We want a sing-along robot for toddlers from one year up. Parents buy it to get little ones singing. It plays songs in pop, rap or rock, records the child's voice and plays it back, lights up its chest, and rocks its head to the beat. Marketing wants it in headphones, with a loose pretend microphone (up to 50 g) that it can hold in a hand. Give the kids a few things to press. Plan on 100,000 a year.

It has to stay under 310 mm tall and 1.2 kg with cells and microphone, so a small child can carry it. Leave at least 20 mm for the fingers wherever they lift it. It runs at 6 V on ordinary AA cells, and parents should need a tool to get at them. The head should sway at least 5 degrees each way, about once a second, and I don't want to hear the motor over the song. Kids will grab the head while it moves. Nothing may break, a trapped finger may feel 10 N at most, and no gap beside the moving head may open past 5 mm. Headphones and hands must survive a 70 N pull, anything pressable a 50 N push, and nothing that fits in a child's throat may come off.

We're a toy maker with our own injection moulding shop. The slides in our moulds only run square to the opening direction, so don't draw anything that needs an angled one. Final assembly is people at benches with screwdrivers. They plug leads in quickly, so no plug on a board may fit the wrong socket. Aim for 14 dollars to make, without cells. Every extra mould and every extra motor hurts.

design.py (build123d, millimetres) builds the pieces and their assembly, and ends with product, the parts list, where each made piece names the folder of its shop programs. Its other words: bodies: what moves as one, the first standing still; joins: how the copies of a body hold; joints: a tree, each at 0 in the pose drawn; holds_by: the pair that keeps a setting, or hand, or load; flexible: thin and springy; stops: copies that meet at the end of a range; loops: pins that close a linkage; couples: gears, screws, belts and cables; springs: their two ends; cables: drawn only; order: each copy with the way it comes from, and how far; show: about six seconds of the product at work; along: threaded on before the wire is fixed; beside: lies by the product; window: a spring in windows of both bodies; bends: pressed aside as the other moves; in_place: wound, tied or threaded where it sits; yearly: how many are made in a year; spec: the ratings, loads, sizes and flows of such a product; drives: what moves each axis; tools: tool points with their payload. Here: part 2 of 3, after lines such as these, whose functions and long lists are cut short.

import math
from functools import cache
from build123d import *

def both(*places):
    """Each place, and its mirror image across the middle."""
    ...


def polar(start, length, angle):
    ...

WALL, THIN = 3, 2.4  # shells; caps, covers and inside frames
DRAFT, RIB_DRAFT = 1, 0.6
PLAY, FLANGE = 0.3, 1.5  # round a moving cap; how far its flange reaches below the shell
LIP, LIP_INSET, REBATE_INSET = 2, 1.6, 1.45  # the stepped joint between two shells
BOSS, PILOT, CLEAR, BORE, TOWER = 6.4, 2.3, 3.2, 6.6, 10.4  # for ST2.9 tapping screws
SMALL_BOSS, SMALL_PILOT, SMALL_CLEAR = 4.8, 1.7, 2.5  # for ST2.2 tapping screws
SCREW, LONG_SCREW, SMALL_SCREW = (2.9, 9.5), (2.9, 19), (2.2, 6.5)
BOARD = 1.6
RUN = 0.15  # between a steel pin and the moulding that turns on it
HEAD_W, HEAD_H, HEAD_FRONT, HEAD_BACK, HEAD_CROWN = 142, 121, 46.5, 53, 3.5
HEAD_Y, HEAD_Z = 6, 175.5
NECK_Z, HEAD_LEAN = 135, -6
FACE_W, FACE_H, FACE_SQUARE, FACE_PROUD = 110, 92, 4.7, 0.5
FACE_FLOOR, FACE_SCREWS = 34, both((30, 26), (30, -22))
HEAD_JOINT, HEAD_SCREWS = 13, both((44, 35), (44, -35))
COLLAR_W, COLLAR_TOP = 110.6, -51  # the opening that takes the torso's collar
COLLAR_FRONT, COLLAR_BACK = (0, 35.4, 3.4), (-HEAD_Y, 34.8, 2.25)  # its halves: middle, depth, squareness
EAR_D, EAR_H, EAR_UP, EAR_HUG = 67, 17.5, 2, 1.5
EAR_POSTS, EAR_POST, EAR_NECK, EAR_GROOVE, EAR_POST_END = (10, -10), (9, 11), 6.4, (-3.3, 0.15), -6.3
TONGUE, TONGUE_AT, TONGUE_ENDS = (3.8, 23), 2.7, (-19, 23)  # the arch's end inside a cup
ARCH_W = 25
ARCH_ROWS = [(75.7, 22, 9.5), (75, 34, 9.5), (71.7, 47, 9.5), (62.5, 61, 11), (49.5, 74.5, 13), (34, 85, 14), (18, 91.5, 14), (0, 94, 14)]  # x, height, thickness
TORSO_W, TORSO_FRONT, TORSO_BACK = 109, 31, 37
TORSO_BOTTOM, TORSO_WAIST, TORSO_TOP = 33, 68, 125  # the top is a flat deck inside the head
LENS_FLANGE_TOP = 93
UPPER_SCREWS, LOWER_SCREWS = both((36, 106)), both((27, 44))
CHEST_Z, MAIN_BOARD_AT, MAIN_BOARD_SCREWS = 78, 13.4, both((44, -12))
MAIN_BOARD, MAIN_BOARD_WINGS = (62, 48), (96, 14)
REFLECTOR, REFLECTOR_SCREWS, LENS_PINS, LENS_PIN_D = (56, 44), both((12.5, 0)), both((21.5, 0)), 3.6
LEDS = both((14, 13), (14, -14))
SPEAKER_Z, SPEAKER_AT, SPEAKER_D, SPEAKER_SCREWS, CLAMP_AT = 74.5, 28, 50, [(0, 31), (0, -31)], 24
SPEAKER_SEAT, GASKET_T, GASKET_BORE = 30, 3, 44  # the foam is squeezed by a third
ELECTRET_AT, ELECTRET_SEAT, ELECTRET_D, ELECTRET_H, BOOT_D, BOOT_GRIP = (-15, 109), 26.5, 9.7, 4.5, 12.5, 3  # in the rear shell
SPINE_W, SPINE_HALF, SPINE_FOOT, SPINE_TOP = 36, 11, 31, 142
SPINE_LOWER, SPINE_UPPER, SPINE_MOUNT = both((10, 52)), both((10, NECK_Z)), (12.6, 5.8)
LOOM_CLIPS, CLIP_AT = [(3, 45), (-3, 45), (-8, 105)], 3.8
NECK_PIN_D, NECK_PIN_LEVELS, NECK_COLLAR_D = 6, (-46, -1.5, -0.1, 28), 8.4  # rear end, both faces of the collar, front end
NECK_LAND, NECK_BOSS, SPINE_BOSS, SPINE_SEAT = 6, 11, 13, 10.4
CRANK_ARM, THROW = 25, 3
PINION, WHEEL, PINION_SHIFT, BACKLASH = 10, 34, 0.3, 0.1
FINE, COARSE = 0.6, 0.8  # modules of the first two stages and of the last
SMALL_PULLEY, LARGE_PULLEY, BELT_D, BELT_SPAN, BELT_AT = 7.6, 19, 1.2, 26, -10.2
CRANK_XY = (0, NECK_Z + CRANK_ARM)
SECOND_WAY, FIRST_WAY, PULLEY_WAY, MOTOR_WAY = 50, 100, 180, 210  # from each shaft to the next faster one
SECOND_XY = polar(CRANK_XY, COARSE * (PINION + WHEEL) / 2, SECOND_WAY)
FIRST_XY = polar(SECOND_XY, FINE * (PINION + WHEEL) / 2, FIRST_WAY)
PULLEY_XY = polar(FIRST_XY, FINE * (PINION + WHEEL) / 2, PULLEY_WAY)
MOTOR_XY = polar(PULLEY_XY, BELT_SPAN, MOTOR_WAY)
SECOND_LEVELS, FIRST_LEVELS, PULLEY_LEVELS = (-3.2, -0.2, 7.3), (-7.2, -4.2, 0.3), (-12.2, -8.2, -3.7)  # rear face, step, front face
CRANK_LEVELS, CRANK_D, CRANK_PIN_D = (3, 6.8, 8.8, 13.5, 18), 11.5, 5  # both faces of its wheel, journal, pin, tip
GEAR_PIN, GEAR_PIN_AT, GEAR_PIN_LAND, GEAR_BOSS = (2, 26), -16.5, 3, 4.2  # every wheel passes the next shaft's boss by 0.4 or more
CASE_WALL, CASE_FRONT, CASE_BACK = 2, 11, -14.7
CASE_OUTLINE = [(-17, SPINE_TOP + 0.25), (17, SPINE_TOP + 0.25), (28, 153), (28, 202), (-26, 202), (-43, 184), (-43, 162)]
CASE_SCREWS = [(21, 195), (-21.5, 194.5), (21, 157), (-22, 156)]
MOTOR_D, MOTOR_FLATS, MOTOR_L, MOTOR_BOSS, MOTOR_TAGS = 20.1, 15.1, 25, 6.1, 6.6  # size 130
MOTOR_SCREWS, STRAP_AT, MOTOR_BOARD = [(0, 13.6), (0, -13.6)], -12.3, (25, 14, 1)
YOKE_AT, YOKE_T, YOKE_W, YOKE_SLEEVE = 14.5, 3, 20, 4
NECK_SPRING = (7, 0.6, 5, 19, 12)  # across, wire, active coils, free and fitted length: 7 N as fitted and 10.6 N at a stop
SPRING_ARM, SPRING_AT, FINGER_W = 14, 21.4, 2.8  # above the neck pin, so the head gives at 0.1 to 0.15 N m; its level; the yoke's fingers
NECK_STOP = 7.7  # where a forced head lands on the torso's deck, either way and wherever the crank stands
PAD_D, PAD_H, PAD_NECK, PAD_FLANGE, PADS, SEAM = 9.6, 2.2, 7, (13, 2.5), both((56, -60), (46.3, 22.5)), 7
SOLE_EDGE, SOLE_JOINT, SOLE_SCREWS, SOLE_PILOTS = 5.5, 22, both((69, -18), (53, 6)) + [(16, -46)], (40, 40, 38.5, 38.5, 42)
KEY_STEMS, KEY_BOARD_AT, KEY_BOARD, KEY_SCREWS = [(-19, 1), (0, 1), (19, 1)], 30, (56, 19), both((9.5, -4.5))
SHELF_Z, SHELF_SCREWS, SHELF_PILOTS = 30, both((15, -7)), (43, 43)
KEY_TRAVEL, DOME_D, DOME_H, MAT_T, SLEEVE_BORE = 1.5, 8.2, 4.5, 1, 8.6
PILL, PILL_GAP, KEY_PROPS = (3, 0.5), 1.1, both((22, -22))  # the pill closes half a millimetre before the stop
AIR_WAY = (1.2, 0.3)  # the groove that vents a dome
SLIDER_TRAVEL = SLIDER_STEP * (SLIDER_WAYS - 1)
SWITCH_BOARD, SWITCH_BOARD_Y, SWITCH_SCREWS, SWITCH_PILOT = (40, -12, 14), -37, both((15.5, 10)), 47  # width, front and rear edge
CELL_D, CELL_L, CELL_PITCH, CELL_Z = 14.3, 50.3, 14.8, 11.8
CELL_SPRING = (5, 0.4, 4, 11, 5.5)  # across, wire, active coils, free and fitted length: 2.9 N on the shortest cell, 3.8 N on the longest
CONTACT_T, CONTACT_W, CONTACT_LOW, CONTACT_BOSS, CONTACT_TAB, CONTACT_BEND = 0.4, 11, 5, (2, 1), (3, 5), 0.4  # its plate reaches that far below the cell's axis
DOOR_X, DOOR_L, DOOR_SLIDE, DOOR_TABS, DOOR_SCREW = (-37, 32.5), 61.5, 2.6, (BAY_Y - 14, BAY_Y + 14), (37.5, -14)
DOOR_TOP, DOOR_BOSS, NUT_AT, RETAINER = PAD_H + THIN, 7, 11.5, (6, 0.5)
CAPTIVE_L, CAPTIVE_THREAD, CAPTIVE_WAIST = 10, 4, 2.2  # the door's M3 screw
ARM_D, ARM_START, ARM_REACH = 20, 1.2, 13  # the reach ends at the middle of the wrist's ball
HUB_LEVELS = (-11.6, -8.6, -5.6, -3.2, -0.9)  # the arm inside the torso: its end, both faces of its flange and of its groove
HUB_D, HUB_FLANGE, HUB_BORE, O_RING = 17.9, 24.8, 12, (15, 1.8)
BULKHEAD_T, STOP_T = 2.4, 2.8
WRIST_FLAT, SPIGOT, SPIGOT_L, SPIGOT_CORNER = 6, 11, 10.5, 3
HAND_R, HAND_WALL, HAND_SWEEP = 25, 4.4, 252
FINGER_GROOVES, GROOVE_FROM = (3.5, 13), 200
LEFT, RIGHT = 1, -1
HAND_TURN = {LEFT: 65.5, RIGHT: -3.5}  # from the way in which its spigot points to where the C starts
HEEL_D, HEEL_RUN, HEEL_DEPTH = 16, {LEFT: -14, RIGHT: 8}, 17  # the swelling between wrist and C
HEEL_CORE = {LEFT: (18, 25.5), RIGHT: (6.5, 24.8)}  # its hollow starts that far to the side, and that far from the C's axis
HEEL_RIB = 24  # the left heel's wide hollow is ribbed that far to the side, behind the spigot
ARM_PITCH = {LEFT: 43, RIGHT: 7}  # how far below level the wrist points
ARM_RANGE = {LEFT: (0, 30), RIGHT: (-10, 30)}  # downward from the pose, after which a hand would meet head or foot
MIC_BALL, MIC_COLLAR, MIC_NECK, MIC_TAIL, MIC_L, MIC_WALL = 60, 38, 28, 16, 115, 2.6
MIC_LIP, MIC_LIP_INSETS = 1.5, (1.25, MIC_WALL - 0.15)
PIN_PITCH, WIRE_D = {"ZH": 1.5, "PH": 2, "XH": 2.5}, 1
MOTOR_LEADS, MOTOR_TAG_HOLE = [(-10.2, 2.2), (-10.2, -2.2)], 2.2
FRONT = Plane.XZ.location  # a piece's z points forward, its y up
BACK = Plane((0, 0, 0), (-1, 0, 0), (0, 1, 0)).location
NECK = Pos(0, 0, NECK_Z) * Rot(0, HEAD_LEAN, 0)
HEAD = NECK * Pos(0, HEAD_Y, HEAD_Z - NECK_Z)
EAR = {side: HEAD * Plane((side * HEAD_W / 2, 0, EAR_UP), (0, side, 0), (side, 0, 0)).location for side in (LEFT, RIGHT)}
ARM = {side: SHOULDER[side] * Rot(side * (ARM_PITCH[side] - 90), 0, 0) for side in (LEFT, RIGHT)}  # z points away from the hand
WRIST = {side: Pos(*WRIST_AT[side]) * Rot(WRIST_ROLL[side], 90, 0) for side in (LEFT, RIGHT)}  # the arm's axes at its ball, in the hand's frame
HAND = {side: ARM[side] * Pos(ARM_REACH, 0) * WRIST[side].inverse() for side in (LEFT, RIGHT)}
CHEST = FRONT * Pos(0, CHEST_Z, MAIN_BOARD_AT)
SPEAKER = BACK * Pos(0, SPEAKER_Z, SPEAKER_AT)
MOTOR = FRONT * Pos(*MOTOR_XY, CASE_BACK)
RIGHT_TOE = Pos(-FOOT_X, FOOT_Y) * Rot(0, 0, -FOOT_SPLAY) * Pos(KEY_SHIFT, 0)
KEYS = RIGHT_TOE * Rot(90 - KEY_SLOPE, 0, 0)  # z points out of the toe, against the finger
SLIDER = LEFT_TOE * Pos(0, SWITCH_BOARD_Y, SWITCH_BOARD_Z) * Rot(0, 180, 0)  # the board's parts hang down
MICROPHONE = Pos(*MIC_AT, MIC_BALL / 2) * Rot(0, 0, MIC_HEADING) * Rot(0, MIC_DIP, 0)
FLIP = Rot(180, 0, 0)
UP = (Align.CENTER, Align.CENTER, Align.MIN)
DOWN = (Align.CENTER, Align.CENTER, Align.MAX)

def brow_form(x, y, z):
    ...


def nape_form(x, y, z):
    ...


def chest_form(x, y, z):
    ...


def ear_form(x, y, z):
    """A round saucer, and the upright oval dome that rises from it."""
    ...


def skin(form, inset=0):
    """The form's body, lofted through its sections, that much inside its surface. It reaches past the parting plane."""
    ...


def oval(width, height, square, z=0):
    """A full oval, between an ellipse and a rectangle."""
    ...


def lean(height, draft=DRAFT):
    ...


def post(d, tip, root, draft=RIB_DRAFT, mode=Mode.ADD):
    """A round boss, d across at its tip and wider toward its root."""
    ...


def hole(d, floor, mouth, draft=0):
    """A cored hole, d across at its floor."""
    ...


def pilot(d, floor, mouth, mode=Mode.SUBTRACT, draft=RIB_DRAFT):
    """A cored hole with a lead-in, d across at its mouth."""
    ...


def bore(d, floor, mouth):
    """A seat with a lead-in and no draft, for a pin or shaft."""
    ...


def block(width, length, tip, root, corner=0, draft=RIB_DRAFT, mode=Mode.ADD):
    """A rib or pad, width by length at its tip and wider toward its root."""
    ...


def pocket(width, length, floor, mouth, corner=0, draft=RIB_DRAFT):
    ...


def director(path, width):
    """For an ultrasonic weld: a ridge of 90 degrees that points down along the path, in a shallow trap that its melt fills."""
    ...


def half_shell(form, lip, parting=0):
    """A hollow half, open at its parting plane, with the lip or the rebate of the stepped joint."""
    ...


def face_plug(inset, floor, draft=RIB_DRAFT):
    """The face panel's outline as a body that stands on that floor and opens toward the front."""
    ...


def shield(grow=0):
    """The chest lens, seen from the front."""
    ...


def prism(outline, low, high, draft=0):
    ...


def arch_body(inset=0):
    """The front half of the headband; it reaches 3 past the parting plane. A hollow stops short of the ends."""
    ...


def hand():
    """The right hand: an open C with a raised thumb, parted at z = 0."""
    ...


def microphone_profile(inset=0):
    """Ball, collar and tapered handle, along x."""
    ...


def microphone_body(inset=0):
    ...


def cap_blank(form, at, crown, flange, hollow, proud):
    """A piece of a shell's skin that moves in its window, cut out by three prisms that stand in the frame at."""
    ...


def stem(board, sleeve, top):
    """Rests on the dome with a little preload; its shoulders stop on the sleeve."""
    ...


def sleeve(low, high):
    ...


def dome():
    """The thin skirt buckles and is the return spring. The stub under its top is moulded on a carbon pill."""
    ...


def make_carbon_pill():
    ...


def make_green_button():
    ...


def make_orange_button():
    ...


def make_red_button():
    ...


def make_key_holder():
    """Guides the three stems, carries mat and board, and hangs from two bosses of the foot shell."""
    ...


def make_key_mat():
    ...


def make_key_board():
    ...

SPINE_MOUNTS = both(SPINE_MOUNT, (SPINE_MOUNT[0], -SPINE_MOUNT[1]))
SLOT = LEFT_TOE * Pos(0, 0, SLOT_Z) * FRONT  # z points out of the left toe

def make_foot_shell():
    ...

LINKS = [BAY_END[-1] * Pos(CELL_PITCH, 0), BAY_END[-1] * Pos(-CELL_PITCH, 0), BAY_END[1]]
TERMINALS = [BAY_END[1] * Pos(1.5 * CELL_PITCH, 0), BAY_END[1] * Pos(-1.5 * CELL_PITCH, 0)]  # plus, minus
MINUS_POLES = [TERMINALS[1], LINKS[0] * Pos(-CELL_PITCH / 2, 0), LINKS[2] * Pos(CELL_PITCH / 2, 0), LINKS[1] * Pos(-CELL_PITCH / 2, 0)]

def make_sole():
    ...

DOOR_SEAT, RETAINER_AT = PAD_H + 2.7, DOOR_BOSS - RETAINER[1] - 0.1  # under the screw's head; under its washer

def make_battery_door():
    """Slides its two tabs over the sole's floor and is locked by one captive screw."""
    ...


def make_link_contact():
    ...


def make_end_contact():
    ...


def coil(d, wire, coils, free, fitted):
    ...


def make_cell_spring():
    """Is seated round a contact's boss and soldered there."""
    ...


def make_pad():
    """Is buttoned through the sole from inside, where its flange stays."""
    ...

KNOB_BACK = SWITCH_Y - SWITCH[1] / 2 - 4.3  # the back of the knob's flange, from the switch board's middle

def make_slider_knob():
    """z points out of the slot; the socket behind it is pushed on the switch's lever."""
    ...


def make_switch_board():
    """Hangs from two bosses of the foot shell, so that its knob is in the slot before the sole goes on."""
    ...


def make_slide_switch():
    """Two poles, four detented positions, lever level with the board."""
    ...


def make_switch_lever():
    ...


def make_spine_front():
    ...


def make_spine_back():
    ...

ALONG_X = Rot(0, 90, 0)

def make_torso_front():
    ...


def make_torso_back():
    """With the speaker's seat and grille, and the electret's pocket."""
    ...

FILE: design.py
CHEST_SLEEVE_TOP = 11.6  # from the main board's back
LENS = Pos(0, CHEST_Z, MAIN_BOARD_AT)  # the main board's frame, in the front shell's


def lens_prisms():
    """Crown, flange and hollow. The flange stops below the top, which leans back."""
    wide, low, high = shield(1.8), 12, TORSO_FRONT + 3
    with BuildSketch() as flange:
        add(wide)
        Rectangle(TORSO_W, 2 * LENS_FLANGE_TOP, mode=Mode.INTERSECT)
    drafted = lambda grow, foot: Solid.make_loft([Pos(0, 0, z) * shield(grow - lean(z - foot, RIB_DRAFT)).wire() for z in (foot, high)], ruled=True)
    return drafted(0.05 - PLAY, low), prism(flange.sketch, low, high), drafted(-PLAY - 1.8, low - 1)


def make_chest_lens():
    """Is also the fourth button."""
    with BuildPart() as guides:
        add(stem(BOARD, CHEST_SLEEVE_TOP, 20))
        with Locations(*LENS_PINS):
            post(LENS_PIN_D - 0.2, 5.6, 20)
    with BuildPart() as lens:
        add(cap_blank(chest_form, Location(), *lens_prisms(), 0))
        add(LENS * guides.part & skin(chest_form, WALL / 2))
    return lens.part


def make_reflector():
    """Spreads the LEDs' light, guides the lens and clamps its dome to the board."""
    floor = BOARD + 3.2
    with BuildPart() as tray:
        with Locations((0, -1)):
            block(REFLECTOR[0] - 3, REFLECTOR[1] - 3, floor, floor + 4.8, 9, 15)
            pocket(REFLECTOR[0] - 6, REFLECTOR[1] - 6, floor + 2, floor + 5, 7.5, 15)
        sleeve(BOARD + MAT_T, CHEST_SLEEVE_TOP)
        with Locations(*LENS_PINS):
            post(LENS_PIN_D + 3, CHEST_SLEEVE_TOP - 0.6, floor)
            pilot(LENS_PIN_D + 0.3, floor, CHEST_SLEEVE_TOP - 0.6)
        with Locations(*REFLECTOR_SCREWS):
            post(SMALL_BOSS, BOARD, floor + 1)
            post(SMALL_BOSS, floor + 3.8, floor + 1)
            pilot(SMALL_PILOT, floor + 2.6, BOARD)
        with Locations(*LEDS):
            hole(6, floor, floor + 2.2, 30)
    return tray.part


def make_chest_dome():
    with BuildPart() as key:
        Cylinder(7, MAT_T, align=UP)
        hole(DOME_D - 0.4, 0, MAT_T)
        add(dome())
        pocket(2 * DOME_D, *AIR_WAY, 0)
    return key.part


def main_board_outline():
    with BuildSketch() as outline:
        with Locations((0, -2)):
            Rectangle(*MAIN_BOARD)
        with Locations((0, MAIN_BOARD_SCREWS[0][1])):
            Rectangle(*MAIN_BOARD_WINGS)
        fillet(outline.vertices(), 2)
    return outline.sketch


def make_main_board():
    with BuildPart() as board:
        extrude(main_board_outline(), BOARD)
        with Locations(*MAIN_BOARD_SCREWS, *REFLECTOR_SCREWS):
            hole(SMALL_CLEAR, 0, BOARD)
    return board.part


def make_speaker_clamp():
    """A ring that presses the speaker's rim on its gasket."""
    top = CLAMP_AT - SPEAKER_AT
    with BuildPart() as clamp:
        with BuildSketch(Plane.XY.offset(top - 2)):
            Circle(SPEAKER_D / 2 + 2)
            SlotCenterToCenter(2 * SPEAKER_SCREWS[0][1], 7, rotation=90)
        extrude(amount=2)
        post(SPEAKER_D - 0.4, -1.5, top)
        hole(SPEAKER_D - 4, -1.5, top - 2, RIB_DRAFT)
        with Locations(*SPEAKER_SCREWS):
            hole(SMALL_CLEAR, top - 2, top)
    return clamp.part


def make_speaker_gasket():
    """Seals the rim, keeps it from buzzing and takes up the mouldings' tolerance."""
    with BuildPart() as gasket:
        post(SPEAKER_D, GASKET_T, 0, 0)
        hole(GASKET_BORE, 0, GASKET_T)
    return gasket.part


def make_speaker():
    """50 mm, 8 ohm: rim, basket, magnet and solder tags."""
    r = SPEAKER_D / 2
    with BuildPart() as speaker:
        with BuildSketch(Plane.XZ):
            Polygon((0, -16), (12.5, -16), (12.5, -8.5), (19.9, -8.5), (r - 3.3, -1.5), (r, -1.5), (r, 0), (r - 3, 0), (r - 3, -1), (r - 7, -1), (9, -7), (5, -5.4), (0, -5), align=None)
        revolve(axis=Axis.Z)
        with Locations(*[(16, y, -8.5) for y in (-2.5, 2.5)]):
            Box(4, 3, 0.8, align=DOWN)
    return speaker.part


# ======== Arms

WRIST_SEAT = SPIGOT_L - WRIST_FLAT + THIN  # under the wrist screw's head


def make_arm():
    """Ball, journal and flange in one, along x. An O-ring in its groove holds the pose. Each shoulder's stop ribs have their own
    pair of notches in the flange, so both arms are alike. The hand's spigot is screwed into the square socket under the ball."""
    end, inner, outer, groove, land = HUB_LEVELS
    r, ball, root, floor = HUB_D / 2, ARM_D / 2, O_RING[0] / 2 + 0.1, SPIGOT_L + 0.2 - WRIST_FLAT
    with BuildPart() as hollow:
        with Locations(ALONG_X):
            post(HUB_BORE, ARM_REACH - SPIGOT / 2 - 1.8, end)
        with Locations((ARM_START - THIN, 0, THIN - WRIST_FLAT)):
            Box(ARM_REACH, ARM_D, ARM_D, align=(Align.MIN, Align.CENTER, Align.MAX), mode=Mode.SUBTRACT)
    with BuildPart() as arm:
        with BuildSketch(Plane.YZ.offset(inner)):
            Circle(HUB_FLANGE / 2)
            for side, (low, high) in ARM_RANGE.items():
                for swing in range(low, high + 1, 10):
                    Rectangle(STOP_T + 0.06, HUB_FLANGE + 2, -side * (ARM_PITCH[side] + swing), mode=Mode.SUBTRACT)
            Circle(r)
        extrude(amount=outer - inner)
        with BuildSketch():
            with BuildLine():
                Polyline((ARM_REACH + ball, 0), (end, 0), (end, r - 0.4), (end + 0.4, r), (groove, r), (groove, root), (land, root), (land, r),
                         (ARM_START, r), (ARM_START, ball), (ARM_REACH, ball))
                TangentArc((ARM_REACH, ball), (ARM_REACH + ball, 0), tangent=(1, 0))
            make_face()
        revolve(axis=Axis.X)
        with Locations((ARM_START, 0, -WRIST_FLAT)):
            Box(2 * ARM_D, 2 * ARM_D, ARM_D, align=(Align.MIN, Align.CENTER, Align.MAX), mode=Mode.SUBTRACT)
        add(hollow.part, mode=Mode.SUBTRACT)
        with Locations((ARM_REACH, 0)):
            pocket(SPIGOT + 0.06, SPIGOT + 0.06, floor, -WRIST_FLAT, SPIGOT_CORNER)
            hole(BORE - 0.6, WRIST_SEAT, ball, RIB_DRAFT)
            hole(CLEAR, floor, ball)
    return arm.part


def heel_outline(side, grow=0):
    with BuildSketch() as outline:
        with Locations((0, HEEL_RUN[side] / 2)):
            SlotCenterToCenter(abs(HEEL_RUN[side]), HEEL_D + 2 * grow, rotation=90)
    return outline.sketch


def heel(side):
    """The swelling on a hand that the arm's flat bears on. It ends at the C's bore."""
    with BuildPart() as swelling:
        add(prism(heel_outline(side), -WRIST_FLAT - HEEL_DEPTH, -WRIST_FLAT))
        fillet(swelling.edges().group_by(Axis.Z)[0], HEEL_D / 2 - 0.5)
        fillet(swelling.edges().group_by(Axis.Z)[-1], 0.8)
    with BuildPart() as trimmed:
        add(WRIST[side] * swelling.part)
        for mouth in (HAND_R, -HAND_R):
            hole(2 * HAND_R - HAND_WALL + 0.6, 0, mouth, DRAFT)
    return trimmed.part


def heel_hollow(side):
    """Is cored from the wrist's edge, behind the spigot."""
    (start, radius), inside = HEEL_CORE[side], HEEL_D / 2 - WALL
    near, far = ((WRIST[side] * Pos(0, run, -WRIST_FLAT)).position for run in (0, HEEL_RUN[side]))
    length, width, roof = HEEL_DEPTH - 2 * WALL - 1, near.Y + inside - start, far.Z + inside - 0.5
    with BuildPart() as hollow:
        with Locations((near.X - THIN - 0.2 - length / 2, start + width / 2)):
            block(length, width, roof, -HAND_R / 1.5, 1)
        split(bisect_by=Plane(WRIST[side] * Rot(0, -90 * side, 0)).offset(inside - 0.4), keep=Keep.BOTTOM)
        hole(2 * radius, -HAND_R / 1.5, roof + 1, RIB_DRAFT)
        if side == LEFT:
            with Locations((near.X - HEEL_DEPTH / 2, HEEL_RIB)):
                pocket(HEEL_DEPTH, THIN, -HAND_R / 1.5, roof + 1)  # leaves the rib that ties the spigot to the C
    return hollow.part


def whole_hand(side):
    """With its finger grooves, its heel and the square spigot that clocks it on the arm. The spigot points along x.
    The shop's slides only draw square to the pull, so arm and hand are moulded apart."""
    tip = SPIGOT_L - WRIST_FLAT
    with BuildPart() as fingers:
        add(hand())
        with BuildSketch(Plane.XZ.rotated((0, 0, GROOVE_FROM))):
            with Locations(*[(HAND_R + HAND_WALL / 2 - lean(z, 0.8) + 0.15, z) for z in FINGER_GROOVES]):
                Circle(0.65)
        revolve(axis=Axis.Z, revolution_arc=HAND_SWEEP - GROOVE_FROM + 8, mode=Mode.SUBTRACT)
        if side == LEFT:
            mirror(about=Plane.XZ, mode=Mode.REPLACE)
    with BuildPart() as spigot:
        block(SPIGOT, SPIGOT, tip, -WRIST_FLAT - 1, SPIGOT_CORNER)
        chamfer(spigot.edges().group_by(Axis.Z)[-1], 0.5)
    with BuildPart() as whole:
        add([Rot(0, 0, HAND_TURN[side]) * fingers.part, heel(side), WRIST[side] * spigot.part])
        with Locations(WRIST[side]):
            pilot(PILOT, -WRIST_FLAT - 1, tip)
        add(heel_hollow(side), mode=Mode.SUBTRACT)
    return whole.part


def make_left_hand():
    return whole_hand(LEFT)


def make_right_hand():
    return whole_hand(RIGHT)


# ======== Head drive: motor, belt, three spur stages, crank, yoke and the spring that lets the head give

def gear(module, teeth):
    """Involute teeth of 20 degrees, one of them on +x. Pinions are shifted out, wheels in."""
    shift, pressure = PINION_SHIFT if teeth == PINION else -PINION_SHIFT, math.radians(20)
    pitch = module * teeth / 2
    base, root, tip = pitch * math.cos(pressure), pitch + module * (shift - 1.25), pitch + module * (shift + (0.9 if teeth == PINION else 1))
    involute = lambda a: math.tan(a) - a
    half = lambda r: math.degrees((module * (math.pi / 2 + 2 * shift * math.tan(pressure)) - BACKLASH / 2) / (2 * pitch) + involute(pressure) - involute(math.acos(min(base / r, 1))))
    low = max(base, root)
    flank = [low, (low + tip) / 2, tip]
    edges = []
    for k in range(teeth):
        at = lambda r, side, k=k: polar((0, 0), r, k * 360 / teeth + side * half(r))
        rising, falling = [at(r, -1) for r in flank], [at(r, 1) for r in flank[::-1]]
        gap = [falling[-1], *([at(root, 1), at(root, -1, k + 1)] if root < base else []), at(low, -1, k + 1)]
        edges += [Edge.make_three_point_arc(*rising), Edge.make_line(rising[-1], falling[0]), Edge.make_three_point_arc(*falling), *map(Edge.make_line, gap, gap[1:])]
    return Face(Wire(edges))


def compound_gear(levels, pinion_module):
    rear, step, front = levels
    with BuildPart() as wheel:
        add(prism(gear(FINE, WHEEL), rear, step))
        add(prism(gear(pinion_module, PINION), step, front))
        with BuildSketch(Plane.XY.offset(rear)):
            Circle(7.6)
            Circle(2.6, mode=Mode.SUBTRACT)
        extrude(amount=1.2, mode=Mode.SUBTRACT)
        bore(GEAR_PIN[0] + 0.12, front, rear)
    return wheel.part


def make_first_gear():
    return compound_gear(FIRST_LEVELS, FINE)


def make_second_gear():
    return compound_gear(SECOND_LEVELS, COARSE)


def sheave(pitch_d):
    """A pulley 4 wide, with a vee for the round belt."""
    r, rear, front = pitch_d / 2, *PULLEY_LEVELS[:2]
    with BuildPart() as pulley:
        with BuildSketch(Plane.XZ):
            Polygon((0, rear), (r + 0.7, rear), (r + 0.7, BELT_AT - 1.05), (r - BELT_D / 2, BELT_AT - 0.35), (r - BELT_D / 2, BELT_AT + 0.35), (r + 0.7, BELT_AT + 1.05), (r + 0.7, front), (0, front), align=None)
        revolve(axis=Axis.Z)
    return pulley.part


def make_pulley_pinion():
    rear, step, front = PULLEY_LEVELS
    with BuildPart() as pulley:
        add(sheave(LARGE_PULLEY))
        add(prism(gear(FINE, PINION), step, front))
        with BuildSketch(Plane.XY.offset(rear)):
            Circle(LARGE_PULLEY / 2 - THIN)
            Circle(2.6, mode=Mode.SUBTRACT)
        extrude(amount=2.2, mode=Mode.SUBTRACT)
        bore(GEAR_PIN[0] + 0.12, front, rear)
    return pulley.part


def make_motor_pulley():
    with BuildPart() as pulley:
        add(sheave(SMALL_PULLEY))
        post(4.6, PULLEY_LEVELS[1] + 2, PULLEY_LEVELS[1])
        bore(1.96, PULLEY_LEVELS[1] + 2, PULLEY_LEVELS[0])  # pressed on the 2 mm shaft, as tight as the motor's data sheet allows
    return pulley.part


def make_belt():
    """About the large pulley; the motor's lies on +x."""
    r1, r2 = LARGE_PULLEY / 2, SMALL_PULLEY / 2
    slope = math.asin((r1 - r2) / BELT_SPAN)
    a, b = (r1 * math.sin(slope), r1 * math.cos(slope)), (BELT_SPAN + r2 * math.sin(slope), r2 * math.cos(slope))
    with BuildPart() as belt:
        with BuildLine() as middle:
            Line(a, b)
            ThreePointArc(b, (BELT_SPAN + r2, 0), (b[0], -b[1]))
            Line((b[0], -b[1]), (a[0], -a[1]))
            ThreePointArc((a[0], -a[1]), (-r1, 0), a)
        with BuildSketch(Plane(origin=(*a, 0), z_dir=(math.cos(slope), -math.sin(slope), 0))):
            Circle(BELT_D / 2)
        sweep(path=middle.wire())
    return belt.part


def make_crank():
    """The last wheel, its journal and the crank's pin in one. Its hub turns on a gear pin, and its journal in the case."""
    rear, front, shoulder, face, tip = CRANK_LEVELS
    with BuildPart() as crank:
        add(prism(gear(COARSE, WHEEL), rear, front))
        post(CRANK_D + 2, shoulder, front, 0)
        post(CRANK_D - 0.1, face, shoulder, 0.5)
        with Locations((THROW, 0)):
            post(CRANK_PIN_D, tip, face, 0)
        chamfer(crank.edges().sort_by(Axis.Z)[-1], 0.4)
        with BuildSketch(Plane.XY.offset(rear)):
            Circle(10.2)
            Circle(7.2, mode=Mode.SUBTRACT)
        extrude(amount=1.3, mode=Mode.SUBTRACT)
        with BuildSketch(Plane.XY.offset(rear)):
            Circle(4)
            Circle(2.3, mode=Mode.SUBTRACT)
        extrude(amount=face - rear - THIN, taper=RIB_DRAFT, mode=Mode.SUBTRACT)
        bore(GEAR_PIN[0] + 0.12, GEAR_PIN_AT + GEAR_PIN[1] + 0.4, rear)
    return crank.part


def make_neck_pin():
    """Carries the head, close to each shell's wall; its collar is trapped in the spine."""
    end, collar, seat, tip = NECK_PIN_LEVELS
    with BuildPart() as pin:
        post(NECK_PIN_D, tip, end, 0)
        chamfer(pin.edges().filter_by(GeomType.CIRCLE), 0.5)
        post(NECK_COLLAR_D, seat, collar, 0)
        fillet([e for e in pin.edges().filter_by(GeomType.CIRCLE) if e.radius > NECK_PIN_D / 2 + 0.5], 0.25)
    return pin.part


GEAR_SHAFTS = [(SECOND_XY, SECOND_LEVELS), (FIRST_XY, FIRST_LEVELS), (PULLEY_XY, PULLEY_LEVELS)]
GEAR_PINS = [(CRANK_XY, CRANK_LEVELS), *GEAR_SHAFTS]


def case_outline(inset=0):
    with BuildSketch() as outline:
        Polygon(*CASE_OUTLINE, align=None)
        fillet(outline.vertices(), 5)
        if inset:
            offset(amount=-inset)
    return outline.sketch


def case_half(level):
    """A tray from the parting to that level, with the bosses for the four screws and the gear pins."""
    way = math.copysign(1, level)
    floor = level - way * CASE_WALL
    with BuildPart() as tray:
        extrude(case_outline(), abs(level), dir=(0, 0, 1), taper=DRAFT)
        extrude(case_outline(CASE_WALL), abs(floor), dir=(0, 0, 1), taper=DRAFT, mode=Mode.SUBTRACT)
        if way < 0:
            mirror(about=Plane.XY, mode=Mode.REPLACE)
        with Locations(*CASE_SCREWS):
            post(BOSS, 0, floor + way)
        for place, levels in GEAR_SHAFTS:
            with Locations(place):
                post(GEAR_BOSS, levels[-1] + 0.2 if way > 0 else levels[0] - 0.2, floor + way)
    return tray.part


def make_gear_case_front():
    with BuildPart() as case:
        add(case_half(CASE_FRONT))
        with Locations((0, NECK_Z + 2)):
            block(SPINE_W - 2 * THIN - 1, 14, THIN, 0, 2, 0)  # the tab that the spine's halves clamp
        with Locations(*both((SPINE_W / 2 - THIN - 1.3, NECK_Z + 3))):
            block(1.4, 11.6, SPINE_HALF - THIN - 0.3, THIN - 0.5)  # flanges that stiffen it against a fall
        with Locations(*SPINE_UPPER):
            hole(CLEAR, 0, THIN)
        with Locations((0, NECK_Z)):
            hole(NECK_PIN_D + 0.6, 0, THIN)  # only the spine bears the pin
        with Locations(CRANK_XY):
            post(CRANK_D + 3.6, CRANK_LEVELS[3] - 0.3, CASE_FRONT)
            bore(CRANK_D + 0.15, CASE_FRONT + 3, CASE_FRONT - CASE_WALL)
        with Locations(*CASE_SCREWS):
            hole(CLEAR, CASE_FRONT, 0, RIB_DRAFT)
        for place, levels in GEAR_SHAFTS:
            with Locations(place):
                floor, mouth = GEAR_PIN_AT + GEAR_PIN[1] + 0.2, levels[2] + 0.2
                pilot(GEAR_PIN[0] + 0.02 + 2 * lean(floor - mouth, RIB_DRAFT), floor, mouth)
    return case.part


def make_gear_case_back():
    floor = CASE_BACK + CASE_WALL
    with BuildPart() as case:
        add(case_half(CASE_BACK))
        with Locations(CRANK_XY):
            post(GEAR_BOSS + 0.4, CRANK_LEVELS[0] - 0.2, floor - 1)
        with Locations(MOTOR_XY):
            hole(MOTOR_BOSS + 0.1, CASE_BACK, floor)
            with Locations(*MOTOR_SCREWS):
                post(BOSS, CASE_BACK + STRAP_AT, CASE_BACK)
                pilot(PILOT, CASE_BACK - 0.4, CASE_BACK + STRAP_AT)
            with Locations(*[(0, way * (MOTOR_FLATS / 2 + 2.2)) for way in (1, -1)]):
                block(1.4, 4, CASE_BACK + STRAP_AT, CASE_BACK)  # bear on the motor's flats
        with Locations(*CASE_SCREWS):
            pilot(PILOT, floor + 0.5, 0)
        for place, levels in GEAR_PINS:
            with Locations(place):
                post(GEAR_PIN[0] + 3.4, GEAR_PIN_AT - 1.6, CASE_BACK)
                hole(GEAR_PIN[0] + 0.03, GEAR_PIN_AT, GEAR_PIN_AT + GEAR_PIN_LAND)  # blind: the pin is trapped
                hole(GEAR_PIN[0] + 0.12, GEAR_PIN_AT + GEAR_PIN_LAND, levels[0], RIB_DRAFT)
    return case.part


def make_motor_strap():
    end = -MOTOR_L - 1.5
    with BuildPart() as strap:
        with BuildSketch(Plane.XY.offset(STRAP_AT - THIN)):
            SlotCenterToCenter(2 * MOTOR_SCREWS[0][1], 7.6, rotation=90)
        extrude(amount=THIN)
        block(7, MOTOR_FLATS + 3.8, end - 2, STRAP_AT - 1)
        pocket(10, MOTOR_FLATS + 0.2, end, STRAP_AT)
        with Locations(*MOTOR_SCREWS):
            hole(CLEAR, STRAP_AT - THIN, STRAP_AT)
    return strap.part


def make_motor():
    """The can's front lies on z = 0."""
    with BuildPart() as motor:
        for less, top, length in ((0, 0, MOTOR_L - 5), (1, 5 - MOTOR_L, 5)):  # can, end cap
            with BuildSketch(Plane.XY.offset(top)):
                Circle((MOTOR_D - less) / 2)
                Rectangle(MOTOR_D, MOTOR_FLATS - less, mode=Mode.INTERSECT)
            extrude(amount=-length)
        fillet(motor.edges().group_by(Axis.Z)[-1], 0.9)
        post(MOTOR_BOSS, 1.6, -MOTOR_L - 1.5, 0)
        hole(2.04, -2.6, 1.6)
        with Locations(*both((MOTOR_TAGS, 0, -MOTOR_L))):
            Box(0.4, 2, 3, align=DOWN)
    return motor.part


def make_motor_shaft():
    with BuildPart() as shaft:
        post(2, 9, -2.5, 0)
        chamfer(shaft.edges().sort_by(Axis.Z)[-1], 0.2)
    return shaft.part


def make_motor_board():
    """Carries the suppression capacitor and the motor's fuse; soldered on the motor's tags."""
    with BuildPart() as board:
        with BuildSketch():
            RectangleRounded(*MOTOR_BOARD[:2], 4)
            Circle(MOTOR_BOSS / 2 + 0.2, mode=Mode.SUBTRACT)
            with Locations(*both((MOTOR_TAGS, 0))):
                Circle(MOTOR_TAG_HOLE / 2, mode=Mode.SUBTRACT)
        extrude(amount=MOTOR_BOARD[2])
    return board.part


def finger_track(play=0):
    """The ring about the neck pin in which the yoke's fingers lie."""
    middle = math.hypot(SPRING_ARM, NECK_SPRING[-1] / 2)
    with BuildSketch() as track:
        Circle(middle + FINGER_W / 2 + play)
        Circle(middle - FINGER_W / 2 - play, mode=Mode.SUBTRACT)
    return track.sketch

def make_yoke():
    """Turns on the neck pin; the crank's pin runs in its slot. It rocks the head only through the spring between its two fingers,
    so a head that is held or forced puts 6 N on the crank at most, and about as much on a finger between it and a hand."""
    face, gap = YOKE_AT + YOKE_T, NECK_SPRING[-1]
    low, high = -NECK_BOSS / 2 - 3, CRANK_ARM + THROW + 6
    with BuildPart() as finger:
        with BuildSketch(Plane.XY.offset(face)):
            add(finger_track())
            with Locations((gap / 2 - lean(SPRING_AT - face, RIB_DRAFT), 0)):
                Rectangle(THIN, 2 * CRANK_ARM, align=(Align.MIN, Align.MIN), mode=Mode.INTERSECT)
        extrude(amount=FACE_FLOOR - HEAD_Y - 1 - face, taper=RIB_DRAFT)
        chamfer(finger.edges().group_by(Axis.Z)[-1].sort_by(Axis.X)[0], 1)
        mirror(about=Plane.YZ)
    with BuildPart() as yoke:
        with BuildSketch(Plane.XY.offset(YOKE_AT)):
            with Locations((0, (low + high) / 2)):
                RectangleRounded(YOKE_W, high - low, 8)
            with Locations((0, CRANK_ARM)):
                SlotCenterToCenter(2 * THROW + 0.8, CRANK_PIN_D + 0.2, rotation=90, mode=Mode.SUBTRACT)
        extrude(amount=YOKE_T)
        add(finger.part)
        post(NECK_BOSS, SPINE_HALF + 0.25, YOKE_AT)
        post(NECK_BOSS + 3.6, face + YOKE_SLEEVE, face)  # the sleeve that centres it on the head's boss
        bore(NECK_BOSS + 0.3, face, face + YOKE_SLEEVE)
        bore(NECK_PIN_D + RUN, face, SPINE_HALF + 0.25)
    return yoke.part


def make_neck_spring():
    return coil(*NECK_SPRING)


# ======== Head

def collar_opening(middle, depth, square):
    """The opening under the head, for one shell. It stays 1.4 to 4.8 from the torso's collar."""
    with BuildPart() as opening:
        extrude(Pos(0, COLLAR_TOP, middle) * Rot(90, 0, 0) * Face(oval(COLLAR_W, 2 * depth, square)), 16, dir=(0, -1, 0))
    return opening.part


def ear_seats():
    """The notches in both shells' rims that trap the necks of the ear cups' posts."""
    with BuildPart() as seats:
        with Locations(*both(*[(HEAD_W / 2, EAR_UP + y) for y in EAR_POSTS])):
            block(10, EAR_NECK + 0.2, EAR_POST[0] / 2 + 0.1, -LIP - 1)
    return seats.part


PIVOT = Pos(0, NECK_Z - HEAD_Z)  # the neck pin, in a head shell
STOP_DROP = (NECK_Z - TORSO_TOP + lean(HEAD_JOINT - HEAD_Y) - (HEAD_SCREWS[2][0] + THIN / 2) * math.sin(math.radians(NECK_STOP))) / math.cos(math.radians(NECK_STOP))  # below the neck's axis


def spring_trough():
    """Holds the neck spring at its fitted length, behind the face."""
    d, *_, length = NECK_SPRING
    tip, back = HEAD_Y + SPRING_AT - d / 2 + 0.5, FACE_FLOOR - WALL
    with BuildPart() as trough:
        with Locations((0, SPRING_ARM)):
            block(length + 2 * THIN, d + 4, tip, back + 1, 1)
            pocket(length - 0.05, d + 0.3, back, tip)
    return trough.part


def finger_way():
    """The yoke's fingers swing through the trough's ends and the wall in front of it."""
    with BuildSketch() as sweep:
        add(finger_track(0.4))
        Polygon((0, 0), polar((0, 0), 40, 35), polar((0, 0), 40, 145), align=None, mode=Mode.INTERSECT)
        Rectangle(2, 2 * CRANK_ARM, mode=Mode.SUBTRACT)
    return prism(sweep.sketch, HEAD_Y + YOKE_AT + YOKE_T, FACE_FLOOR + 1, RIB_DRAFT)


def make_head_front():
    back, bearing = FACE_FLOOR - WALL, HEAD_Y + YOKE_AT + YOKE_T + 0.2
    with BuildPart() as bosses:
        with Locations(*HEAD_SCREWS):
            post(BOSS, HEAD_JOINT, back + 1)
            pilot(PILOT, back + 1, HEAD_JOINT)
        with Locations(PIVOT):
            post(NECK_BOSS, bearing, back + 1)
            add(spring_trough())
        for x, y in HEAD_SCREWS[2:]:  # the neck's stops
            top, foot = y - BOSS / 2 + 0.7, NECK_Z - HEAD_Z - STOP_DROP
            with Locations((x, (top + foot) / 2)):
                block(THIN, top - foot, HEAD_JOINT, back + 1)
        with Locations(*[Pos(x, y) * Rot(0, 0, a) for x, y in HEAD_SCREWS for a in (45, 135)]):
            with Locations((4, 0), (-4, 0)):
                block(3.6, 1.3, back - 9, back + 1)  # gussets
    with BuildPart() as shell:
        add(half_shell(brow_form, True))
        add([face_plug(-WALL, back) & skin(brow_form, WALL / 2), bosses.part])
        add([face_plug(0, FACE_FLOOR), collar_opening(*COLLAR_FRONT), ear_seats(), PIVOT * finger_way()], mode=Mode.SUBTRACT)
        with Locations(PIVOT):
            bore(NECK_PIN_D + RUN, FACE_FLOOR + 1, bearing)
        with Locations(*FACE_SCREWS):
            hole(CLEAR, back - 1, FACE_FLOOR + 1)
    return shell.part


def make_head_back():
    """With the neck pin's rear bearing."""
    start, end = SPINE_HALF + 0.25 - HEAD_Y, 0.5 - NECK_PIN_LEVELS[0] - HEAD_Y
    with BuildPart() as bosses:
        with Locations(*HEAD_SCREWS):
            post(TOWER, -HEAD_JOINT, HEAD_BACK)
        with Locations(PIVOT):
            post(NECK_BOSS, start, HEAD_BACK)
            with Locations((0, -8)):
                block(1.6, 14, sum(COLLAR_BACK[:2]) + 2, HEAD_BACK)  # ties it to the wall
            with Locations(*[Rot(0, 0, turn) * Pos(9, 0) for turn in (0, 90, 180)]):
                block(9, 1.6, end - 10, HEAD_BACK)  # gussets
            pilot(NECK_PIN_D + 1.5, end - NECK_LAND, start)
            bore(NECK_PIN_D + RUN, end, end - NECK_LAND)
            hole(NECK_PIN_D / 2, HEAD_BACK - 7, end - 1, 5)
        add(skin(nape_form, WALL / 2), mode=Mode.INTERSECT)
    with BuildPart() as shell:
        add(half_shell(nape_form, False))
        add(bosses.part)
        with Locations(*HEAD_SCREWS):
            hole(BORE, WALL - HEAD_JOINT, HEAD_BACK, RIB_DRAFT)
            hole(CLEAR, -HEAD_JOINT, WALL + 1 - HEAD_JOINT)
        add([collar_opening(*COLLAR_BACK), ear_seats()], mode=Mode.SUBTRACT)
    return shell.part


def make_face_panel():
    with BuildPart() as bosses:
        with Locations(*FACE_SCREWS):
            post(BOSS, FACE_FLOOR, HEAD_FRONT)
            pilot(PILOT, HEAD_FRONT, FACE_FLOOR)
    with BuildPart() as panel:
        add(face_plug(0.2, FACE_FLOOR, -RIB_DRAFT) & skin(brow_form, -FACE_PROUD))
        add(face_plug(2.1, FACE_FLOOR - 1, -RIB_DRAFT) & skin(brow_form, THIN - FACE_PROUD), mode=Mode.SUBTRACT)
        add(bosses.part & skin(brow_form, 0.6))
    return panel.part


def arch_eyes():
    """Each takes a post of an ear cup, which wedges in it by its draft."""
    with BuildPart() as eyes:
        with Locations(*both(*[(HEAD_W / 2 + TONGUE_AT, EAR_UP + y) for y in EAR_POSTS])):
            block(TONGUE[0] + 2, EAR_POST[1] + 0.24, EAR_POST[0] / 2 + 0.12, -1)
    return eyes.part


def make_arch_half():
    """Two of these are welded face to face. Each end has a tongue with two eyes."""
    x, y, _ = ARCH_ROWS[5]
    walls = (arch_body(THIN / 2) & Face.make_rect(4 * HEAD_W, 4 * HEAD_W)).edges().sort_by(SortBy.LENGTH)[-2:]
    with BuildPart() as arch:
        add(arch_body())
        add(arch_body(THIN), mode=Mode.SUBTRACT)
        split(bisect_by=Plane.XY)
        with Locations(*both((HEAD_W / 2 + TONGUE_AT, EAR_UP + sum(TONGUE_ENDS) / 2))):
            block(TONGUE[0], TONGUE_ENDS[1] - TONGUE_ENDS[0], TONGUE[1] / 2, 0)
        add(arch_eyes(), mode=Mode.SUBTRACT)
        with Locations((x, y)):  # a peg and its socket
            post(3.8, 0, ARCH_W / 2 - 1.4)
            post(2.4, -3, 0)
        with Locations((-x, y)):
            post(5, 0, ARCH_W / 2 - 1.4)
            pilot(2.5, ARCH_W / 2 - THIN - 0.3, 0)
        for wall in walls:  # along one side; the other half has the other
            director(max((wall.trim(0.01, 0.495), wall.trim(0.505, 0.99)), key=lambda half: half.center().X), THIN - 0.8)
    return arch.part


def ear_rim():
    """What is cut off a cup: its front half follows the head, and the rear shell slides under its flat rear half."""
    with BuildPart() as below:
        with BuildSketch(Plane.XZ):
            with BuildLine():
                TangentArc((0, 0.15), (-EAR_D / 2 - 1, 0.15 - EAR_HUG), tangent=(-1, 0))
                Polyline((-EAR_D / 2 - 1, 0.15 - EAR_HUG), (-EAR_D / 2 - 1, -4), (EAR_D, -4), (EAR_D, 0.15), (0, 0.15))
            make_face()
        extrude(amount=EAR_D, both=True)
    return below.part


def arch_notch():
    x, y, thick = ARCH_ROWS[0]
    middle, half, wide = x - HEAD_W / 2, thick / 2 + 0.15, ARCH_W / 2 + 0.2
    with BuildPart() as notch:
        with BuildSketch(Plane.XZ.offset(EAR_UP - y + 0.5)):
            with BuildLine():
                Spline((wide, middle), (wide * 0.95, middle + half * 0.46), (wide * 0.76, middle + half * 0.81), (wide * 0.4, middle + half * 0.96), (0, middle + half), tangents=[(-0.02, 1), (-1, 0)])
                Polyline((wide, middle), (wide + 0.2, -5), (0, -5))
                mirror(about=Plane.YZ)
            make_face()
        extrude(amount=-16)
    return notch.part


def make_left_ear_cup():
    """Two cross-ribbed posts pass through the arch's eyes. Their necks lie in the head's seam and their heads behind its wall."""
    with BuildPart() as posts:
        with Locations(*[(0, y) for y in EAR_POSTS]):
            block(EAR_POST[0], WALL, EAR_POST_END, EAR_H)
            block(THIN, EAR_POST[1], EAR_POST_END, EAR_H)
            with Locations(*[(0, way * (EAR_NECK / 2 + 2), sum(EAR_GROOVE) / 2) for way in (1, -1)]):
                Box(2 * THIN, 4, EAR_GROOVE[1] - EAR_GROOVE[0], mode=Mode.SUBTRACT)
        with Locations((0, 0, EAR_POST_END)):
            room = Box(2 * EAR_POST[0], 2 * (EAR_POSTS[0] + EAR_POST[1] / 2 + 1), -EAR_POST_END, align=UP, mode=Mode.PRIVATE)
        add(skin(ear_form, WALL / 2) + room, mode=Mode.INTERSECT)
    with BuildPart() as cup:
        add(skin(ear_form))
        add([ear_rim(), arch_notch()], mode=Mode.SUBTRACT)
        add(skin(ear_form, WALL), mode=Mode.SUBTRACT)
        add(posts.part)
    return cup.part


def make_right_ear_cup():
    with BuildPart() as cup:
        mirror(make_left_ear_cup(), Plane.YZ)
    return cup.part


def make_electret_boot():
    with BuildPart() as boot:
        post(BOOT_D, 0, -ELECTRET_H - 1.2, 0)
        chamfer(boot.edges().sort_by(Axis.Z)[-1], 0.4)
        bore(ELECTRET_D - 0.5, -1, -ELECTRET_H - 1.2)
        hole(5, -1, 0)
    return boot.part


def make_electret():
    with BuildPart() as capsule:
        post(ELECTRET_D, 0, -ELECTRET_H, 0)
        fillet(capsule.edges().filter_by(GeomType.CIRCLE), 0.25)
        with Locations(*both((1.3, 0))):
            post(1.8, -ELECTRET_H - 0.2, -ELECTRET_H, 0)
    return capsule.part


# ======== Microphone

def make_microphone_half():
    """Two of these are welded face to face: one edge has a lip and the other a rebate."""
    outer, inner = map(microphone_profile, MIC_LIP_INSETS)
    runs = [edge for edge in microphone_profile(sum(MIC_LIP_INSETS) / 2).edges() if edge.center().Y > 1 and edge.length > MIC_TAIL]  # ball and handle
    with BuildSketch() as lip:
        add(outer)
        add(inner, mode=Mode.SUBTRACT)
        split(bisect_by=Plane((0, 0.8, 0), z_dir=(0, 1, 0)))
    with BuildPart() as half:
        add(microphone_body())
        add(microphone_body(MIC_WALL), mode=Mode.SUBTRACT)
        split(bisect_by=Plane.XY)
        add(prism(lip.sketch, -MIC_LIP, 0))
        add(FLIP * prism(microphone_profile(MIC_LIP_INSETS[0] - 0.13), -MIC_LIP, 0), mode=Mode.SUBTRACT)
        for run in runs:
            director(Pos(0, 0, -MIC_LIP) * run.trim(0.03, 0.98), MIC_LIP_INSETS[1] - MIC_LIP_INSETS[0] + 0.04)
    return half.part


# ======== Standard parts

@cache
def pan_screw(d, length, head, high, point):
    with BuildPart() as screw:
        with BuildSketch(Plane.XZ):
            Polygon((0, -length), (d * (0.1 if point > 1 else 0.38), -length), (d / 2, point - length), (d / 2, 0), (head / 2, 0), (head / 2, high * 0.55), (head * 0.32, high), (0, high), align=None)
        revolve(axis=Axis.Z)
        with Locations(Rot(0, 0, 0), Rot(0, 0, 90)):
            pocket(head * 0.25, d * 0.12, high * 0.35, high, draft=12)  # cross recess
    return screw.part


def tapping_screw(size):
    d, length = size
    return pan_screw(d, length, round(1.9 * d, 1), round(0.83 * d, 2), 0.8 * d)


def make_screw():
    return tapping_screw(SCREW)


def make_long_screw():
    return tapping_screw(LONG_SCREW)


def make_small_screw():
    return tapping_screw(SMALL_SCREW)


def make_door_screw():
    """Captive: its waist slides in the retaining washer until the thread has left the nut."""
    with BuildPart() as waist:
        post(4, CAPTIVE_THREAD - CAPTIVE_L, 0, 0)
        hole(CAPTIVE_WAIST, CAPTIVE_THREAD - CAPTIVE_L, 0)
    with BuildPart() as screw:
        add(pan_screw(3, CAPTIVE_L, 5.6, 2.4, 0.36))
        add(waist.part, mode=Mode.SUBTRACT)
    return screw.part


def make_door_nut():
    with BuildPart() as nut:
        with BuildSketch():
            RegularPolygon(5.5 / 2, 6, major_radius=False)
            Circle(1.5, mode=Mode.SUBTRACT)
        extrude(amount=2.4)
    return nut.part


def make_retaining_washer():
    """Springs over the door screw's thread once, and then runs on its waist."""
    with BuildPart() as washer:
        post(RETAINER[0], RETAINER[1], 0, 0)
        hole(CAPTIVE_WAIST + 0.1, 0, RETAINER[1])
    return washer.part


def make_gear_pin():
    d, length = GEAR_PIN
    with BuildPart() as pin:
        Cylinder(d / 2, length, align=UP)
        chamfer(pin.edges().filter_by(GeomType.CIRCLE), d / 10)
    return pin.part


def make_o_ring():
    with BuildPart() as ring:
        Torus(sum(O_RING) / 2, O_RING[1] / 2)
    return ring.part


def make_cell():
    with BuildPart() as cell:
        Cylinder(CELL_D / 2, CELL_L - 1.2, align=UP)
        fillet(cell.edges().filter_by(GeomType.CIRCLE), 0.5)
        post(5.1, CELL_L, CELL_L - 1.2, 0)
    return cell.part


# ======== Assembly

def meshed(turn, teeth, way, mate):
    """How the mate that lies that way is turned, so that its gap faces this gear's tooth."""
    return way + 180 - (0.5 - (way - turn) * teeth / 360) * 360 / mate


def seats(frame, places, level, flip=False):
    """Screws whose heads bear at that level; a flipped one points along the frame's +z."""
    return [frame * Pos(x, y, level) * Rot(180 * flip, 0, 0) for x, y in places]


CRANK_TURN = math.degrees(math.acos(CRANK_ARM * math.sin(math.radians(HEAD_LEAN)) / THROW)) - HEAD_LEAN
SECOND_TURN = meshed(CRANK_TURN, WHEEL, SECOND_WAY, PINION)
FIRST_TURN = meshed(SECOND_TURN, WHEEL, FIRST_WAY, PINION)
PULLEY_TURN = meshed(FIRST_TURN, WHEEL, PULLEY_WAY, PINION)
CRANK = FRONT * Pos(*CRANK_XY) * Rot(0, 0, CRANK_TURN)
OFF = Pos(SLIDER_TRAVEL / 2, 0, BOARD)
CELLS = [pole * Pos(0, 0, CONTACT_T + CELL_SPRING[-1]) for pole in MINUS_POLES]
DOMES = [KEYS * Pos(x, y, KEY_BOARD_AT) for x, y in KEY_STEMS] + [CHEST * Pos(0, 0, BOARD)]
ELECTRET = BACK * Pos(*ELECTRET_AT, ELECTRET_SEAT)
NECK_COIL = NECK * FRONT * Pos(-NECK_SPRING[-1] / 2, SPRING_ARM, SPRING_AT) * ALONG_X
SCREWS = {"sole": seats(Location(), SOLE_SCREWS, SOLE_JOINT - WALL, True),
          "key holder": seats(RIGHT_TOE, SHELF_SCREWS, SHELF_Z, True),
          "spine foot": seats(Location(), SPINE_MOUNTS, SPINE_FOOT - WALL, True),
          "torso": seats(BACK, UPPER_SCREWS, WALL),
          "motor": seats(MOTOR, MOTOR_SCREWS, STRAP_AT - THIN, True),
          "head": seats(HEAD * BACK, HEAD_SCREWS, WALL - HEAD_JOINT),
          "face": seats(HEAD * FRONT, FACE_SCREWS, FACE_FLOOR - WALL, True),
          "switch board": seats(SLIDER, SWITCH_SCREWS, BOARD),
          "left wrist": seats(ARM[LEFT], [(ARM_REACH, 0)], WRIST_SEAT),
          "right wrist": seats(ARM[RIGHT], [(ARM_REACH, 0)], WRIST_SEAT)}
LONG_SCREWS = {"gear case": seats(FRONT, CASE_SCREWS, CASE_FRONT),
               "spine": seats(BACK, SPINE_LOWER + SPINE_UPPER, SPINE_SEAT),
               "waist": seats(BACK, LOWER_SCREWS, WALL)}
SMALL_SCREWS = {"key board": seats(KEYS, KEY_SCREWS, KEY_BOARD_AT - BOARD, True),
                "main board": seats(CHEST, MAIN_BOARD_SCREWS, 0, True),
                "reflector": seats(CHEST, REFLECTOR_SCREWS, 0, True),
                "speaker": seats(SPEAKER, SPEAKER_SCREWS, CLAMP_AT - SPEAKER_AT - 2, True)}

if __name__ == "__main__":
    screw, long_screw, small_screw = make_screw(), make_long_screw(), make_small_screw()
    link_contact, end_contact, cell, pad = make_link_contact(), make_end_contact(), make_cell(), make_pad()
    arch_half, microphone_half, cell_spring, pill = make_arch_half(), make_microphone_half(), make_cell_spring(), make_carbon_pill()
    arm, o_ring, gear_pin = make_arm(), make_o_ring(), make_gear_pin()
    assembly = Compound(children=[
        Location() * make_foot_shell(),  # Foot shell-1
        Location() * make_sole(),  # Sole-1
        Location() * make_battery_door(),  # Battery door-1
        Pos(*DOOR_SCREW, DOOR_SEAT) * FLIP * make_door_screw(),  # Door screw-1
        Pos(*DOOR_SCREW, RETAINER_AT) * make_retaining_washer(),  # Retaining washer-1
        Pos(*DOOR_SCREW, NUT_AT) * make_door_nut(),  # Door nut-1
        *[place * link_contact for place in LINKS],  # Link contact
        *[place * end_contact for place in TERMINALS],  # End contact
        *[place * Pos(0, 0, CONTACT_T) * cell_spring for place in MINUS_POLES],  # Cell spring
        *[place * cell for place in CELLS],  # Cell
        *[Pos(x, y) * pad for x, y in PADS],  # Pad
        KEYS * make_green_button(),  # Green button-1
        KEYS * make_orange_button(),  # Orange button-1
        KEYS * make_red_button(),  # Red button-1
        KEYS * make_key_holder(),  # Key holder-1
        KEYS * Pos(0, 0, KEY_BOARD_AT) * make_key_mat(),  # Key mat-1
        KEYS * Pos(0, 0, KEY_BOARD_AT - BOARD) * make_key_board(),  # Key board-1
        SLIDER * make_switch_board(),  # Switch board-1
        SLIDER * Pos(0, 0, BOARD) * make_slide_switch(),  # Slide switch-1
        SLIDER * OFF * make_switch_lever(),  # Switch lever-1
        SLOT * Pos(-SLIDER_TRAVEL / 2, 0, -SWITCH_BOARD_Y - KNOB_BACK) * make_slider_knob(),  # Slider knob-1
        FRONT * make_spine_front(),  # Spine front-1
        BACK * make_spine_back(),  # Spine back-1
        FRONT * Pos(0, NECK_Z) * make_neck_pin(),  # Neck pin-1
        FRONT * make_torso_front(),  # Torso front-1
        BACK * make_torso_back(),  # Torso back-1
        FRONT * make_chest_lens(),  # Chest lens-1
        CHEST * make_reflector(),  # Reflector-1
        CHEST * Pos(0, 0, BOARD) * make_chest_dome(),  # Chest dome-1
        *[place * Pos(0, 0, PILL_GAP) * pill for place in DOMES],  # Carbon pill
        CHEST * make_main_board(),  # Main board-1
        SPEAKER * make_speaker(),  # Speaker-1
        BACK * Pos(0, SPEAKER_Z, SPEAKER_SEAT - GASKET_T) * make_speaker_gasket(),  # Speaker gasket-1
        SPEAKER * make_speaker_clamp(),  # Speaker clamp-1
        *[ARM[side] * arm for side in (LEFT, RIGHT)],  # Arm
        HAND[LEFT] * make_left_hand(),  # Left hand-1
        HAND[RIGHT] * make_right_hand(),  # Right hand-1
        *[ARM[side] * Pos(sum(HUB_LEVELS[3:]) / 2, 0) * ALONG_X * o_ring for side in (LEFT, RIGHT)],  # Friction ring
        FRONT * make_gear_case_back(),  # Gear case back-1
        FRONT * make_gear_case_front(),  # Gear case front-1
        *[FRONT * Pos(*place, GEAR_PIN_AT) * gear_pin for place, _ in GEAR_PINS],  # Gear pin
        MOTOR * make_motor(),  # Motor-1
        MOTOR * make_motor_shaft(),  # Motor shaft-1
        MOTOR * Pos(0, 0, -MOTOR_L) * FLIP * make_motor_board(),  # Motor board-1
        MOTOR * make_motor_strap(),  # Motor strap-1
        FRONT * Pos(*MOTOR_XY) * make_motor_pulley(),  # Motor pulley-1
        FRONT * Pos(*PULLEY_XY, BELT_AT) * Rot(0, 0, MOTOR_WAY) * make_belt(),  # Belt-1
        FRONT * Pos(*PULLEY_XY) * Rot(0, 0, PULLEY_TURN) * make_pulley_pinion(),  # Pulley pinion-1
        FRONT * Pos(*FIRST_XY) * Rot(0, 0, FIRST_TURN) * make_first_gear(),  # First gear-1
        FRONT * Pos(*SECOND_XY) * Rot(0, 0, SECOND_TURN) * make_second_gear(),  # Second gear-1
        CRANK * make_crank(),  # Crank-1
        NECK * FRONT * make_yoke(),  # Yoke-1
        NECK_COIL * make_neck_spring(),  # Neck spring-1
        HEAD * FRONT * make_head_front(),  # Head front-1
        HEAD * BACK * make_head_back(),  # Head back-1
        HEAD * FRONT * make_face_panel(),  # Face panel-1
        *[HEAD * way * arch_half for way in (FRONT, BACK)],  # Arch half
        EAR[LEFT] * make_left_ear_cup(),  # Left ear cup-1
        EAR[RIGHT] * make_right_ear_cup(),  # Right ear cup-1
        ELECTRET * make_electret_boot(),  # Electret boot-1
        ELECTRET * Pos(0, 0, -1) * make_electret(),  # Electret-1
        *[MICROPHONE * way * microphone_half for way in (Location(), FLIP)],  # Microphone half
        *[place * screw for places in SCREWS.values() for place in places],  # Screw
        *[place * long_screw for places in LONG_SCREWS.values() for place in places],  # Long screw
        *[place * small_screw for places in SMALL_SCREWS.values() for place in places],  # Small screw
    ])


# ======== Product

def at(frame, x=0, y=0, z=0):
    return [round(v, 3) + 0 for v in (frame * Pos(x, y, z)).position]


def way(frame, x=0, y=0, z=1):
    return [round(v, 5) + 0 for v in (frame * Pos(x, y, z)).position - frame.position]


def copies(name, count):
    return [f"{name}-{k + 1}" for k in range(count)]


def numbered(name, sets):
    names = iter(copies(name, sum(map(len, sets.values()))))
    return {use: [next(names) for _ in places] for use, places in sets.items()}


def made(material, finish, *names, **more):
    return {name: {"folder": name.lower().replace(" ", "_"), "material": material, "finish": finish, **more} for name in names}


def put(names, come_from=None, travel=40):
    names = [n if n[0] == "@" or n[-1].isdigit() else n + "-1" for n in ([names] if isinstance(names, str) else names)]
    return {"put": names, **({"from": list(come_from), "travel": travel} if come_from else {})}


def fit_hand(name):
    arm = ARM[ARMS[name]]
    return [{"put": [f"{name.title()} hand-1"], "path": [way(arm, z=-SPIGOT_L - 1), way(arm, 60, 0, 0)]}, put(screws[f"{name} wrist"], way(arm))]


def pins(socket, upright):
    (x, y), count, series = socket
    return [(x, y + step) if upright else (x + step, y) for step in (PIN_PITCH[series] * (k - (count - 1) / 2) for k in range(count))]


def leads(frame, places, level, out):
    """Where wires end, and the way in which they leave."""
    return [(at(frame, x, y, level), way(frame, z=out)) for x, y in places]


def clipped(k):
    """A loom's way through that fork in the spine."""
    x, height = LOOM_CLIPS[k]
    return [(x, -CLIP_AT, height + step, Y) for step in (-4, 0, 4)]


def loom(colours, starts, route, ends):
    """Cores side by side. A point of the route is (x, y, z, the way in which the cores spread)."""
    cores = []
    for k, (colour, (first, out), (last, back)) in enumerate(zip(colours, starts, ends)):
        aside = (k - (len(colours) - 1) / 2) * (WIRE_D + 0.1)
        between = [["frame", [round(v + aside * s, 2) for v, s in zip(point, spread)]] for *point, spread in route]
        cores.append({"d": WIRE_D, "finish": f"{colour} plastic", "through": [["frame", first, out], *between, ["frame", last, [-v + 0 for v in back]]]})
    return cores


X, Y, Z = (1, 0, 0), (0, 1, 0), (0, 0, 1)
FORE, AFT, ABOVE, BELOW = (0, -1, 0), Y, Z, (0, 0, -1)
WHITE, BLUE, RED, ORANGE, GREEN, NATURAL = (f"{colour} plastic" for colour in ("#f4f4f2", "#8cc3e2", "#d21f1f", "#ee7812", "#8fc02a", "#ece6d4"))
ACETAL = "acetal (POM)"
MOTOR_UNIT, SWITCH_UNIT = "small brushed DC motor 130, 6 V, 12500 rpm", "slide switch 2P4T, 4 detented positions, 21 x 7, 3 mm steps, right angle, 30 V 0.5 A"
GIVE = [round(end * NECK_STOP - HEAD_LEAN, 2) for end in (-1, 1)]
BUTTONS = ("green", "orange", "red")
ARMS = {"left": LEFT, "right": RIGHT}
screws = numbered("Screw", SCREWS) | numbered("Long screw", LONG_SCREWS) | numbered("Small screw", SMALL_SCREWS)
